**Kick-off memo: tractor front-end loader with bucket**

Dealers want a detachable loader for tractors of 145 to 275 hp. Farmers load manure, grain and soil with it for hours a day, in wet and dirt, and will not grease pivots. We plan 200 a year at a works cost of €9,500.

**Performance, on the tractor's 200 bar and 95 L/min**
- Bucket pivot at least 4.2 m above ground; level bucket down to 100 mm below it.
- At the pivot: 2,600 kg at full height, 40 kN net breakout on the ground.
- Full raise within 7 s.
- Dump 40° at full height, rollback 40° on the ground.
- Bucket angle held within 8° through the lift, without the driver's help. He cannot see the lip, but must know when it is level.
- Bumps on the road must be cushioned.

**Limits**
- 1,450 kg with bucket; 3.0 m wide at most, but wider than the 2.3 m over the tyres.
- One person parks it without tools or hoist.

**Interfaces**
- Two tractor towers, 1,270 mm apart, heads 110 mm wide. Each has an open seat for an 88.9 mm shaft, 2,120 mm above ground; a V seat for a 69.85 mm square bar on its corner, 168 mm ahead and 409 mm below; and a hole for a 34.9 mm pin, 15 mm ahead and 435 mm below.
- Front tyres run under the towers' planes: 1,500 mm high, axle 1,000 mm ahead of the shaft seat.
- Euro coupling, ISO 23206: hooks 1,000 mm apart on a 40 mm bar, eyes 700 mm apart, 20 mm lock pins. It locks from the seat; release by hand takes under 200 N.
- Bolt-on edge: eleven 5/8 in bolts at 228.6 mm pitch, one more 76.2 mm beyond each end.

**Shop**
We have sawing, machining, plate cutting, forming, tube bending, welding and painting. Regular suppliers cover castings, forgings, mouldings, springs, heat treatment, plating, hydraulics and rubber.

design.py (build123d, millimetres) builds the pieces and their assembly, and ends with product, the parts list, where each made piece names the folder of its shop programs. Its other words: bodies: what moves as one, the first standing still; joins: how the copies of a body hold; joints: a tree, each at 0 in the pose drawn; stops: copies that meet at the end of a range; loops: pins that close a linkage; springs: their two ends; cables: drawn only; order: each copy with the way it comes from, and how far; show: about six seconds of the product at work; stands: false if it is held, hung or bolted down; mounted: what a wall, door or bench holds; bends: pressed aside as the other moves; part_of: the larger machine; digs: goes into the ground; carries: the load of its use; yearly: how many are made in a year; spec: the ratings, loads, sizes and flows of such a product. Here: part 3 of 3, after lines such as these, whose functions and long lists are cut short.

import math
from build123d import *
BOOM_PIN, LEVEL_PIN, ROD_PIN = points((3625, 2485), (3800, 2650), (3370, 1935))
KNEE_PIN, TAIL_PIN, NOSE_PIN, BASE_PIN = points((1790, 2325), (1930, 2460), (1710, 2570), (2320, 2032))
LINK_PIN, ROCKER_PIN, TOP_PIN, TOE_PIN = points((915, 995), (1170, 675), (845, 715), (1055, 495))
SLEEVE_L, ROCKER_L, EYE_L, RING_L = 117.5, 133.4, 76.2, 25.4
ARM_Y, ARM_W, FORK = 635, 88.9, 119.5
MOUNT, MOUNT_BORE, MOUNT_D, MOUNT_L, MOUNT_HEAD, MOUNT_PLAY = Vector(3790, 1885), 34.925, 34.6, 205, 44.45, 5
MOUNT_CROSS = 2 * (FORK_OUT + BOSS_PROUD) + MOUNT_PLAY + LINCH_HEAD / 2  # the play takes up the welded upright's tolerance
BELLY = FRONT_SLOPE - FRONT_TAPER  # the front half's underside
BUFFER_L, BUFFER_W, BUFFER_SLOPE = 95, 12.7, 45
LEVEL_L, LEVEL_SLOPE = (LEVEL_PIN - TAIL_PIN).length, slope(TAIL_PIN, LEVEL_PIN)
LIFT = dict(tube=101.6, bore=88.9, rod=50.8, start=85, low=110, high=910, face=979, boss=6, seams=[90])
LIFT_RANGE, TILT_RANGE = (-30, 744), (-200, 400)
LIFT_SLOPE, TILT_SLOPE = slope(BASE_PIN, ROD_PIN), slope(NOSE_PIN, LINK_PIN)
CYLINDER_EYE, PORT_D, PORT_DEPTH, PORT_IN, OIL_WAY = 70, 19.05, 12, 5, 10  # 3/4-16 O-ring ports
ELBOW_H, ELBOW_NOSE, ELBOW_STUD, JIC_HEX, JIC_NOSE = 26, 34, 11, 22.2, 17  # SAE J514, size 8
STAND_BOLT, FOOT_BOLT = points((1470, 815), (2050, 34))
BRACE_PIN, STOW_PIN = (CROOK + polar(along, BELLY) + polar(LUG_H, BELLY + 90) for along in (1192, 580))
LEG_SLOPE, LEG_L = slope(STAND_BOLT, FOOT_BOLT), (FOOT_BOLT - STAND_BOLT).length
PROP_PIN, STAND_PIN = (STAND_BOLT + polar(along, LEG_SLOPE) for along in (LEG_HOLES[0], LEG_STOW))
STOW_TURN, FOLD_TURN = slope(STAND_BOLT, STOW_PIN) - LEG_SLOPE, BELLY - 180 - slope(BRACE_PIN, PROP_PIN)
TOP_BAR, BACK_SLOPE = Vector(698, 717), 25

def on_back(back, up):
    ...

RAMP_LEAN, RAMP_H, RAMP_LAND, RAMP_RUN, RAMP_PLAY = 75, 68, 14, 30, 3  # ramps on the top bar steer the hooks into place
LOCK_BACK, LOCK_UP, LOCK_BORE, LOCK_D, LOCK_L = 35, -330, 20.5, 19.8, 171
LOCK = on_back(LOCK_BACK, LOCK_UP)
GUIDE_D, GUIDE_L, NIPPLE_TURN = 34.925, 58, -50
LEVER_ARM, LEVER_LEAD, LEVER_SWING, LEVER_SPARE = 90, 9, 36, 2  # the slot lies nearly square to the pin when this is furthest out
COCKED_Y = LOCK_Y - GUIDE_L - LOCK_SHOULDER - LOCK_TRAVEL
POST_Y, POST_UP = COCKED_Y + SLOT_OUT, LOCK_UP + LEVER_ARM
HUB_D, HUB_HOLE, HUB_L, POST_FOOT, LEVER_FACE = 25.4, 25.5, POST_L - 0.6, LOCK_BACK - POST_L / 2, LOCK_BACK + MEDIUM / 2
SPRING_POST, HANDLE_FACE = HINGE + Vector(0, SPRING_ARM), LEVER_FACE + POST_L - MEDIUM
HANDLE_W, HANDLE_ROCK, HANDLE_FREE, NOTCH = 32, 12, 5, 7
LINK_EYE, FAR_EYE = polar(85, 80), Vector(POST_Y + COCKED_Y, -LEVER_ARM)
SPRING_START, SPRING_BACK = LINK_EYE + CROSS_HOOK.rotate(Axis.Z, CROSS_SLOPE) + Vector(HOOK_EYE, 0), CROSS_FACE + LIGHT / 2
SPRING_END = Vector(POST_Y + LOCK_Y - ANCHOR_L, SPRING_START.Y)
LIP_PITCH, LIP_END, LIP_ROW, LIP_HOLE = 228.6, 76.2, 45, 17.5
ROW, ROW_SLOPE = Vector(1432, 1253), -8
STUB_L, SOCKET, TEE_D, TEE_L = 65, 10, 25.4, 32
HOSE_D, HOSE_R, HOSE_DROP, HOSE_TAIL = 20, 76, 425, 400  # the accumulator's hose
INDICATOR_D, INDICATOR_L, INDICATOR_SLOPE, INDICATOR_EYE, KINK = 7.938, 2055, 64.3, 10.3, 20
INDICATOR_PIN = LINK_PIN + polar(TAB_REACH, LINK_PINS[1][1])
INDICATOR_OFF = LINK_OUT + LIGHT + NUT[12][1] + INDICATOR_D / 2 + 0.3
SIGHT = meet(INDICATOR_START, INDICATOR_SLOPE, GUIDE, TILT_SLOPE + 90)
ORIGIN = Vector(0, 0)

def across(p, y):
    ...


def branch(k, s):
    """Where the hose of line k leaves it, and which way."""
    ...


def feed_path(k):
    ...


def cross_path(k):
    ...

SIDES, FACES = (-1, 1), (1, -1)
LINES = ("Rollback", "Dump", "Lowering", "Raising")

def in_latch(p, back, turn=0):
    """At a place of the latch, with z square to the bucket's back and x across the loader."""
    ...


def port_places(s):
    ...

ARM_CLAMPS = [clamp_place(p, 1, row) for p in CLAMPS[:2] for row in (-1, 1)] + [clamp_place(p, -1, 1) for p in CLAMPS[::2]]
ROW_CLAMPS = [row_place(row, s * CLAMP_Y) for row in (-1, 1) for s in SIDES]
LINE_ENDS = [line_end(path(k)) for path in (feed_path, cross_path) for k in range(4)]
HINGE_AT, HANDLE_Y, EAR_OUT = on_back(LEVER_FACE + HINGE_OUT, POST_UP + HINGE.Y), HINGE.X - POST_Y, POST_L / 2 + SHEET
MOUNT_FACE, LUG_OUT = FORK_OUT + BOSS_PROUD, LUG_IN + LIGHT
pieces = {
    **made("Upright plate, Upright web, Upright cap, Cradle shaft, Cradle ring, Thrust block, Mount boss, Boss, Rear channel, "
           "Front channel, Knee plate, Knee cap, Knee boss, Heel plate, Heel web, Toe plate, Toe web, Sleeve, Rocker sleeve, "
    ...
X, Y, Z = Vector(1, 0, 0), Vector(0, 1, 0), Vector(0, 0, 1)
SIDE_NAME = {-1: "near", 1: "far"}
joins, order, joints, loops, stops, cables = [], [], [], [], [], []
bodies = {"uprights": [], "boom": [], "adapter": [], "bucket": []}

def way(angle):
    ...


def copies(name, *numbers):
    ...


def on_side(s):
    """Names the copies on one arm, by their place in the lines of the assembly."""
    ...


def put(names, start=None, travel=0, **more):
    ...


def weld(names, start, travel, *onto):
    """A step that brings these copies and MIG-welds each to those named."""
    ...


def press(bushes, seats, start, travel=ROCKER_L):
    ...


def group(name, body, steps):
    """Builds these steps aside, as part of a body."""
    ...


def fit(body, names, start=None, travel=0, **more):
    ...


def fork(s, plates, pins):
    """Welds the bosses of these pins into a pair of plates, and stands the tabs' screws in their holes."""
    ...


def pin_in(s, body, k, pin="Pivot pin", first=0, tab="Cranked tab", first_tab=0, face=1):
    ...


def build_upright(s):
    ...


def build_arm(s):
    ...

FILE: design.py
def build_oil_lines():
    block = copies("Relief block")
    feed, cross = ([f"{line} {run} line-1" for line in LINES] for run in ("feed", "cross"))
    joins.extend([block[0], line, "crimp"] for line in feed + cross)  # the block's tube nuts close bite-type ferrules on them
    tees, tips = copies("Saddle tee", *range(1, 5)), copies("Tube end", *range(1, 9))
    joins.extend([line, fitting, "solder"] for line, fitting in zip(feed + feed + cross, tees + tips))  # silver-brazed with a torch and flushed
    return group("oil lines", "boom", [put(feed), *[put([tee], branch(k, 1)[1], 10) for k, tee in enumerate(tees)],
                                       put(block, -Y, 40), put(cross, -Y, 40), *[put([tip], end.z_dir, 15) for tip, end in zip(tips, LINE_ENDS)],
                                       *[put(copies("Line clamp", 2 * k + half + 1), place.z_axis.direction * sign, 20)
                                         for k, place in enumerate(ARM_CLAMPS + ROW_CLAMPS) for half, sign in enumerate(SIDES)]])

def build_boom():
    near, far, lines = build_arm(-1), build_arm(1), build_oil_lines()
    large, small, up = copies("Large torque tube"), copies("Small torque tube"), way(ROW_SLOPE + 90)
    steps = [put(near), weld(large + small, Y, 130, copies("Toe plate", 1, 2, 3, 4)), put(far, Y, 130),
             weld(copies("Line saddle", 1, 2), up, 40, large), weld(copies("Stop lug"), Z, 40, small),
             weld(copies("Buffer bar"), -way(BUFFER_SLOPE), 20, small)]
    for s in SIDES:
        c = on_side(s)
        steps += [press(c("Bush", 0, 3, 6) + c("Rocker bush"), c("Sleeve", 0, 1, 2) + c("Rocker sleeve"), Y * s), put(c("Knee screw"), Y * -s, 45)]
    steps += [put(lines, up, 600), put(copies("Clamp screw", 1, 2, 3, 4), -Y, 45), put(copies("Clamp screw", 5, 6), Y, 45),
              put(copies("Cover spacer", 1, 2, 3, 4), up, 20), put(copies("Cover"), up, 150), put(copies("Cover screw", 1, 2, 3, 4), up, 75),
              put(copies("Latch stop"), Y, 20), put(copies("Stop screw", 1, 2), Y, 35), put(copies("Stop nut", 1, 2), -Y, 20)]
    fit("boom", group("boom", "boom", steps), -X, 400)
    for s in SIDES:
        pin_in(s, "uprights", 0)


def build_cylinder(s, name, label, bushes, elbows, start):
    c, body = on_side(s), f"{SIDE_NAME[s]} {label}"
    parts = c(name + " barrel") + c(name + " rod")
    bodies[body + " rod"] = [parts[1], bushes[1]]
    steps = [put(parts), press(bushes, parts, Y * s), put(c("Port elbow", *elbows), port_places(s)[elbows[0]].z_axis.direction, 12)]
    fit(body + " barrel", group(body + " cylinder", body + " barrel", steps), start, 200)


def build_levelling(s):
    c, out, side = on_side(s), Y * s, SIDE_NAME[s]
    build_cylinder(s, "Lift cylinder", "lift", c("Eye bush", 0) + c("Bush", 2), (0, 1), -Z)
    pin_in(s, "uprights", 2)
    pin_in(s, "boom", 8, "Knee pin", 8)
    plates, body = c("Pivot plate", 0, 1), side + " pivot"
    steps = [put(plates[1:]), weld(c("Pivot spacer"), out, 20, plates), put(plates[:1], out, 20), *fork(s, plates, (3, 4, 5))]
    fit(body, group(body, body, steps), Z, 200)
    pin_in(s, body, 3)
    tube, eyes, arm, along = c("Levelling tube"), c("Levelling eye", 0, 1), side + " levelling arm", way(LEVEL_SLOPE)
    steps = [put(tube), weld(eyes[:1], along, 40, tube), weld(eyes[1:], -along, 40, tube), press(c("Bush", 1, 4), eyes, out)]
    fit(arm, group(arm, arm, steps), Z, 200)
    pin_in(s, "uprights", 1)
    pin_in(s, body, 4)


def build_adapter():
    bars, beam = copies("Top bar") + copies("Cross tube", 1, 2), copies("Latch beam")
    steps = [put(beam + bars), weld(copies("Post pad"), way(BACK_SLOPE), 20, beam)]
    for s in SIDES:
        c, out = on_side(s), Y * s
        cheeks = c("Adapter cheek", 0, 1)
        steps += [weld(c("Lock plate", 0), out, 420, bars, beam), weld(c("Lock guide"), -out, 20, c("Lock plate", 0)), weld(c("Lock plate", 1), out, 360, bars),
                  weld(c("Hook ramp"), way(RAMP_LEAN), 40, bars[:1], c("Lock plate", 1)),
                  *[weld([cheek], out, 180, bars) for cheek in cheeks[::-1]], weld(c("Cheek tie"), out, 160, cheeks),
                  weld(c("Dump stop"), way(-50), 60, cheeks)]
    steps += [weld(copies("Spring anchor"), -Y, 20, copies("Lock plate", 2)), put(copies("Grease nipple", 1, 2), way(NIPPLE_TURN), 15)]
    steps += [step for s in SIDES for step in fork(s, on_side(s)("Adapter cheek", 0, 1), (6, 7))]
    fit("adapter", group("adapter", "adapter", steps), way(200), 300)
    for s in SIDES:
        pin_in(s, "adapter", 6)


def build_tilting(s):
    c, out, side = on_side(s), Y * s, SIDE_NAME[s]
    plates, rings, link, rocker = c("Front link plate", 0, 1), c("Link ring", 0, 1), side + " front link", side + " rear link"
    steps = [put(plates[1:]), weld(c("Link spacer"), out, 20, plates), put(plates[:1], out, 20), weld(c("Sleeve", 3), out, SLEEVE_L, plates),
             *[weld([rings[f]], out * face, 30, [plates[f]]) for f, face in enumerate(FACES)], press(c("Bush", 7), c("Sleeve", 3), out),
             *[press(c("Ring bush", f), [rings[f]], out * face, 30) for f, face in enumerate(FACES)]]
    fit(link, group(link, link, steps), way(110), 150)
    pin_in(s, "adapter", 7)
    build_cylinder(s, "Bucket cylinder", "tilt", c("Bush", 5) + c("Eye bush", 1), (2, 3), way(TILT_SLOPE - 90))
    pin_in(s, side + " pivot", 5)
    screws = c("Link screw") + (c("Link screw", 1) if s < 0 else copies("Indicator screw"))
    fit(rocker, group(rocker, rocker, [put(c("Rear link", 1)), put(screws, out, 70)]), -out, 30)
    fit(rocker, c("Rear link", 0), out, 30)
    for k in (9, 10):
        pin_in(s, rocker, k, "Link pin", 9, "Flat tab", 9, -1)
    fit(rocker, c("Retaining disc", 0, 1), out, 10)
    fit(rocker, c("Disc screw", 0, 1), out, 30)


def build_stand(s):
    c, out, side = on_side(s), Y * s, SIDE_NAME[s]
    leg, foot, brace, pin = side + " leg", side + " foot", side + " brace", c("Stand pin")
    bodies[foot] = c("Stand foot") + c("Foot bolt") + c("Stand nut", 1)
    keeper = group(side + " stand pin", leg, [put(pin), weld(c("Stand pin collar"), out, 50, pin)])
    steps = [put(c("Stand leg")), put(c("Stand foot"), -Z, 70), put(c("Foot bolt"), out, 125), put(c("Stand nut", 1), -out, 30),
             put(keeper, out, 110), put(c("Stand clip", 1), -way(LEG_SLOPE), 50)]
    fit(leg, group(leg, leg, steps), X, 150)
    fit("boom", c("Leg bolt"), out, 145)
    fit("boom", c("Stand nut", 0), -out, 30)
    fit(brace, group(brace, brace, [put(c("Stand brace")), weld(c("Prop sleeve"), out, 60, c("Stand brace"))]), X, 150)
    fit("boom", c("Brace pin"), out, 65)
    fit("boom", c("Stand clip", 0), -way(BELLY), 50)
    fit(side + " prop pin", c("Prop pin"), -Y, 105)
    fit(side + " prop clip", c("Stand clip", 2), -way(LEG_SLOPE), 50)


def build_fittings():
    fit("uprights", copies("Accumulator") + copies("Accumulator hose") + copies("Accumulator tee"), Y, 50)
    joins.extend(["Accumulator hose-1", other, "crimp"] for other in ("Accumulator-1", "Accumulator tee-1"))
    fit("uprights", copies("Accumulator screw", 1, 2), -Y, 30)
    fit("far tilt barrel", copies("Indicator guide"), -Y, 30)
    fit("far tilt barrel", copies("Band clamp"), in_place="opened")
    joins.extend(["Band clamp-1", other, "clamp"] for other in ("Indicator guide-1", "Bucket cylinder barrel-2"))
    swing = {"at": across(SIGHT, ARM_Y - INDICATOR_OFF), "axis": way(INDICATOR_SLOPE + 90), "angle": 1.2}
    fit("indicator", copies("Indicator rod"), -way(INDICATOR_SLOPE) - Y * math.tan(math.radians(1.2)), 450, turn=swing)
    fit("far rear link", copies("Indicator nut"), -Y, 20)


def build_bucket():
    shell, back, rail, lip = (copies(name) for name in ("Bucket shell", "Bucket back", "Top rail", "Lip"))
    ribs, bars, behind = copies("Bucket rib", 1, 2, 3) + copies("Hook rib", 1, 2), copies("Wear bar", *range(1, 6)), way(BACK_SLOPE)
    steps = [put(shell), weld(lip, -Z, 20, shell), weld(ribs, way(-20), 100, shell), weld(back, X, 100, shell, ribs),
             weld(rail, way(160), 50, shell, back), weld(bars, -Z, 20, lip, shell, back),
             weld(copies("Lifting lug"), way(215), 100, shell, rail), weld(copies("Heel pad"), X, 20, back)]
    for s in SIDES:
        c, out = on_side(s), Y * s
        steps += [weld(c("End plate"), out, 20, shell, back, rail, lip), weld(c("Skid strip"), out, 20, c("End plate"), lip),
                  weld(c("Side cutter"), out, 20, c("End plate")), weld(c("Hook pad"), behind, 20, back, c("Hook rib")),
                  weld(c("Hook"), behind, 20, c("Hook pad"), c("Hook rib")), weld(c("Lock eye"), behind, 20, copies("Heel pad"))]
    fit("bucket", group("bucket", "bucket", steps), turn={"at": across(TOP_BAR, 0), "axis": Y, "angle": 20},
        path=[way(BACK_SLOPE + 70) * 70, way(BACK_SLOPE - 20) * -200])


def build_latch():
    lever, handle, back, down = copies("Latch lever"), copies("Latch handle"), way(BACK_SLOPE), way(BACK_SLOPE - 90)
    fit("far lock pin", copies("Link lock pin"), path=[-Y * 90, down * 300])
    fit("near lock pin", copies("Handle lock pin"), path=[Y * 90, down * 300])
    steps = [put(lever), weld(copies("Latch hub", 1), back, 40, lever), weld(copies("Hinge ear", 1, 2), back, 20, lever)]
    fit("lever", group("lever", "lever", steps), path=[Y * 170, down * 350])
    fit("adapter", copies("Handle post", 1), back, 60)
    fit("handle", group("handle", "handle", [put(handle), weld(copies("Latch hub", 2), -back, 20, handle)]), -down, 190)
    fit("cross link", copies("Cross link"), path=[-Y * 40, back * 35, down * 350])
    pins = copies("Latch clevis pin", 1, 2) + copies("Link clevis pin")
    for k, body in enumerate(("near lock pin", "far lock pin", "cross link")):
        fit(body, [pins[k]], back, 45)
        fit(body, copies("Split pin", k + 1), Y * (-1 if k == 1 else 1), 30)
    fit("lever", copies("Hinge pin"), Y, 65)
    fit("lever", copies("Split pin", 4), back, 30)
    fit("lever", copies("Notch spring"), path=[Y * 40, back * 60])
    fit("lever", copies("Handle post", 2), back, 60)
    fit("adapter", copies("Latch spring"), back, 40)


for side in SIDES:
    build_upright(side)
build_boom()
for side in SIDES:
    build_levelling(side)
build_adapter()
for side in SIDES:
    build_tilting(side)
    build_stand(side)
build_fittings()
build_latch()
build_bucket()


# Motion
def joint(name, kind, on, moves, p, y, axis=Y, **more):
    joints.append({"name": name, "type": kind, "on": on, "moves": moves, "at": across(p, y), "axis": axis, **more})


def loop(first, second, p, y, axis=Y, **more):
    loops.append({"between": [first, second], "at": across(p, y), "axis": axis, **more})


def hose(s, k, body, port):
    start, heading = branch(k, s)
    start += heading * (STUB_L + (JIC_NOSE + 3) * (s < 0))
    elbow = port_places(s)[port]
    nose = (elbow * Pos(ELBOW_NOSE, 0, ELBOW_H)).position
    bow = [[body, (elbow * Pos(130, 0, 85)).position, -elbow.x_axis.direction - elbow.z_axis.direction]] * (port > 1)  # round the indicator rod
    cables.append({"d": HOSE_D, "finish": "black rubber", "through": [["boom", start, heading], *bow, [body, nose, -elbow.x_axis.direction]]})


# With the boom low the cheek ties, and with it high the dump stops, end the tilt before the pistons do
# Raising a dumped bucket pushes its rods in: the relief block passes their oil to the lowering line, which is then open to the tank
LOCKED = {"handle": HANDLE_FREE, "latch": LEVER_SWING}
joint("boom", "hinge", "uprights", "boom", BOOM_PIN, 0)
joint("adapter", "hinge", "boom", "adapter", TOE_PIN, 0)
for side in SIDES:
    n, y, c = SIDE_NAME[side] + " ", side * ARM_Y, on_side(side)
    for label, name, on, p, turn, travel, more in (("lift", "Lift", "boom", BASE_PIN, LIFT_SLOPE, LIFT_RANGE, {}),
                                                   ("tilt", "Bucket", n + "pivot", NOSE_PIN, TILT_SLOPE, TILT_RANGE, {"after": {**LOCKED, "near lift": 198}})):
        parts = c(name + " cylinder barrel") + c(name + " cylinder rod")
        if label == "tilt":
            joint(n + "pivot", "hinge", "boom", n + "pivot", KNEE_PIN, y)
        joint(n + label + " barrel", "hinge", on, n + label + " barrel", p, y)
        joint(n + label, "slide", n + label + " barrel", n + label + " rod", p, y, way(turn), range=travel, holds_by=parts, **more)
        stops += [{"joint": n + label, "at": end, "between": parts} for end in travel]
    joint(n + "mount pin", "turn-slide", "uprights", n + "mount pin", MOUNT, y, Y * side, range={"turn": [-180, 180], "slide": [0, MOUNT_PLAY]}, holds_by="hand")
    joint(n + "linch pin", "hinge", n + "mount pin", n + "linch pin", MOUNT, side * (ARM_Y + MOUNT_FACE - MOUNT_CROSS), X, slack=True)
    joint(n + "levelling arm", "hinge", "uprights", n + "levelling arm", LEVEL_PIN, y)
    joint(n + "rear link", "hinge", "boom", n + "rear link", ROCKER_PIN, y)
    joint(n + "front link", "hinge", n + "rear link", n + "front link", LINK_PIN, y)
    loop(n + "lift rod", "uprights", ROD_PIN, y)
    loop(n + "levelling arm", n + "pivot", TAIL_PIN, y)
    loop(n + "tilt rod", n + "rear link", LINK_PIN, y)
    loop(n + "front link", "adapter", TOP_PIN, y)
    unpinned = {n + "prop clip": 50, n + "prop pin": 105}
    joint(n + "prop pin", "slide", n + "brace", n + "prop pin", PROP_PIN, y, -Y, range=[0, 105], after={n + "prop clip": 50}, comes_out=True)
    joint(n + "prop clip", "slide", n + "prop pin", n + "prop clip", PROP_PIN, y, -way(LEG_SLOPE), range=[0, 50], comes_out=True)
    # The stand pin is pulled for the leg's last 2 degrees, and goes back through leg and stow lugs to hold it folded
    joint(n + "leg", "hinge", "boom", n + "leg", STAND_BOLT, y, -Y, range=[-64, STOW_TURN - 2],
          after={"near lift": 67, **unpinned, n + "brace": FOLD_TURN, n + "foot": -31}, holds_by=c("Stand leg") + c("Prop pin"))
    joint(n + "brace", "hinge", "boom", n + "brace", BRACE_PIN, y, -Y, range=[0, FOLD_TURN + 2], after=unpinned, holds_by="hand")
    joint(n + "foot", "hinge", n + "leg", n + "foot", FOOT_BOLT, y, -Y, range=[-31, 120], after={"near lift": 67}, holds_by="hand")
    joint(n + "lock pin", "slide", "adapter", n + "lock pin", LOCK, side * COCKED_Y, Y * side)
    for k, (body, port) in enumerate((("tilt", 3), ("tilt", 2), ("lift", 1), ("lift", 0))):
        hose(side, k, n + body + " barrel", port)
joint("indicator", "hinge", "far rear link", "indicator", INDICATOR_PIN, ARM_Y - INDICATOR_OFF)
loop("indicator", "far tilt barrel", SIGHT, ARM_Y - INDICATOR_OFF, type="slot", along=way(INDICATOR_SLOPE))
joint("latch", "hinge", "adapter", "lever", on_back(LOCK_BACK, POST_UP), -POST_Y, -way(BACK_SLOPE), range=[-LEVER_SPARE, LEVER_SWING],
      after={"handle": HANDLE_FREE}, holds_by=["Latch handle-1", "Latch beam-1"])
joint("handle", "hinge", "lever", "handle", HINGE_AT, HANDLE_Y, -Y, range=[0, HANDLE_ROCK])
joint("cross link", "hinge", "far lock pin", "cross link", LOCK, COCKED_Y, way(BACK_SLOPE))
loop("lever", "near lock pin", LOCK, -COCKED_Y, way(BACK_SLOPE), type="slot", along=in_latch(ORIGIN, 0, LEVER_LEAD - 90).x_axis.direction)
loop("lever", "cross link", on_back(LOCK_BACK, POST_UP + LINK_EYE.Y), LINK_EYE.X - POST_Y, way(BACK_SLOPE))
stops += [{"joint": "latch", "at": LEVER_SWING, "between": ["Handle lock pin-1", "Lock guide-1"]},
          {"joint": "handle", "at": 0, "between": ["Latch handle-1", "Handle post-2"]}]
joint("bucket", "turn-slide", "adapter", "bucket", TOP_BAR, 0, range={"turn": [0, 45], "slide": [-RAMP_PLAY, RAMP_PLAY]}, lifts_off=True)
BAR, RATING = 200, 20000  # oil pressure, and newtons in the bucket

product = {
    "name": "Tractor front-end loader", "yearly": 200, "pieces": pieces, "bodies": bodies, "joins": joins, "joints": joints, "loops": loops,
    "stops": stops, "cables": cables, "order": order,
    "bends": [["Stand clip-5", "Prop pin-1"], ["Stand clip-6", "Prop pin-2"]],
    "springs": [
        {"copy": "Latch spring-1", "from": ["cross link", in_latch(SPRING_START, SPRING_BACK).position],
         "to": ["adapter", in_latch(SPRING_END, SPRING_BACK).position]},
        {"copy": "Notch spring-1", "from": ["lever", in_latch(SPRING_POST, LEVER_FACE).position], "to": ["handle", in_latch(SPRING_POST, HANDLE_FACE).position]}],
    "show": [{"move": {"near tilt": -144}, "seconds": 0.9}, {"move": {"near tilt": -152, "handle": HANDLE_FREE}, "seconds": 0.2},
             {"move": {"latch": LEVER_SWING}, "seconds": 0.3}, {"move": {"near lift": 640}, "seconds": 1.8},
             {"move": {"near tilt": 185}, "seconds": 1.2}, {"move": {"near lift": 0, "near tilt": 0}, "seconds": 1.8}],
    "carries": [{"on": ["Bucket shell-1"], "newtons": RATING}],
    "stands": False, "part_of": "tractor", "digs": ["Lip-1"],
    "mounted": copies("Upright plate", 1, 2, 3, 4),  # the tractor's towers hold the cradle shafts, thrust blocks and mount pins
    "spec": {
        "size": [3900, 2620, None], "grams": 1520000, "mates": [["Lip-1", f"holes {LIP_PITCH}"]],
        "work": [{"drive": "near lift", "by": "fluid", "out": "boom", "travel": 81, "newtons": 60e6, "rated": 2 * BAR / 10 * math.pi / 4 * LIFT["bore"] ** 2}],
        "loads": [{"on": "Bucket shell-1", "newtons": RATING, "way": -Z}, {"joint": "latch", "newtons": 200},
                  *[{"in": f"{line} feed line-1", "bar": BAR} for line in LINES]],
        "flows": [{"of": "oil", "bar": BAR, "in": across(ROW, 0) + feed_path(k) @ 0.99, "out": across(ROW, 0) + cross_path(k) @ 0.98, "bore": OIL_WAY}
                  for k in range(4)]},
}
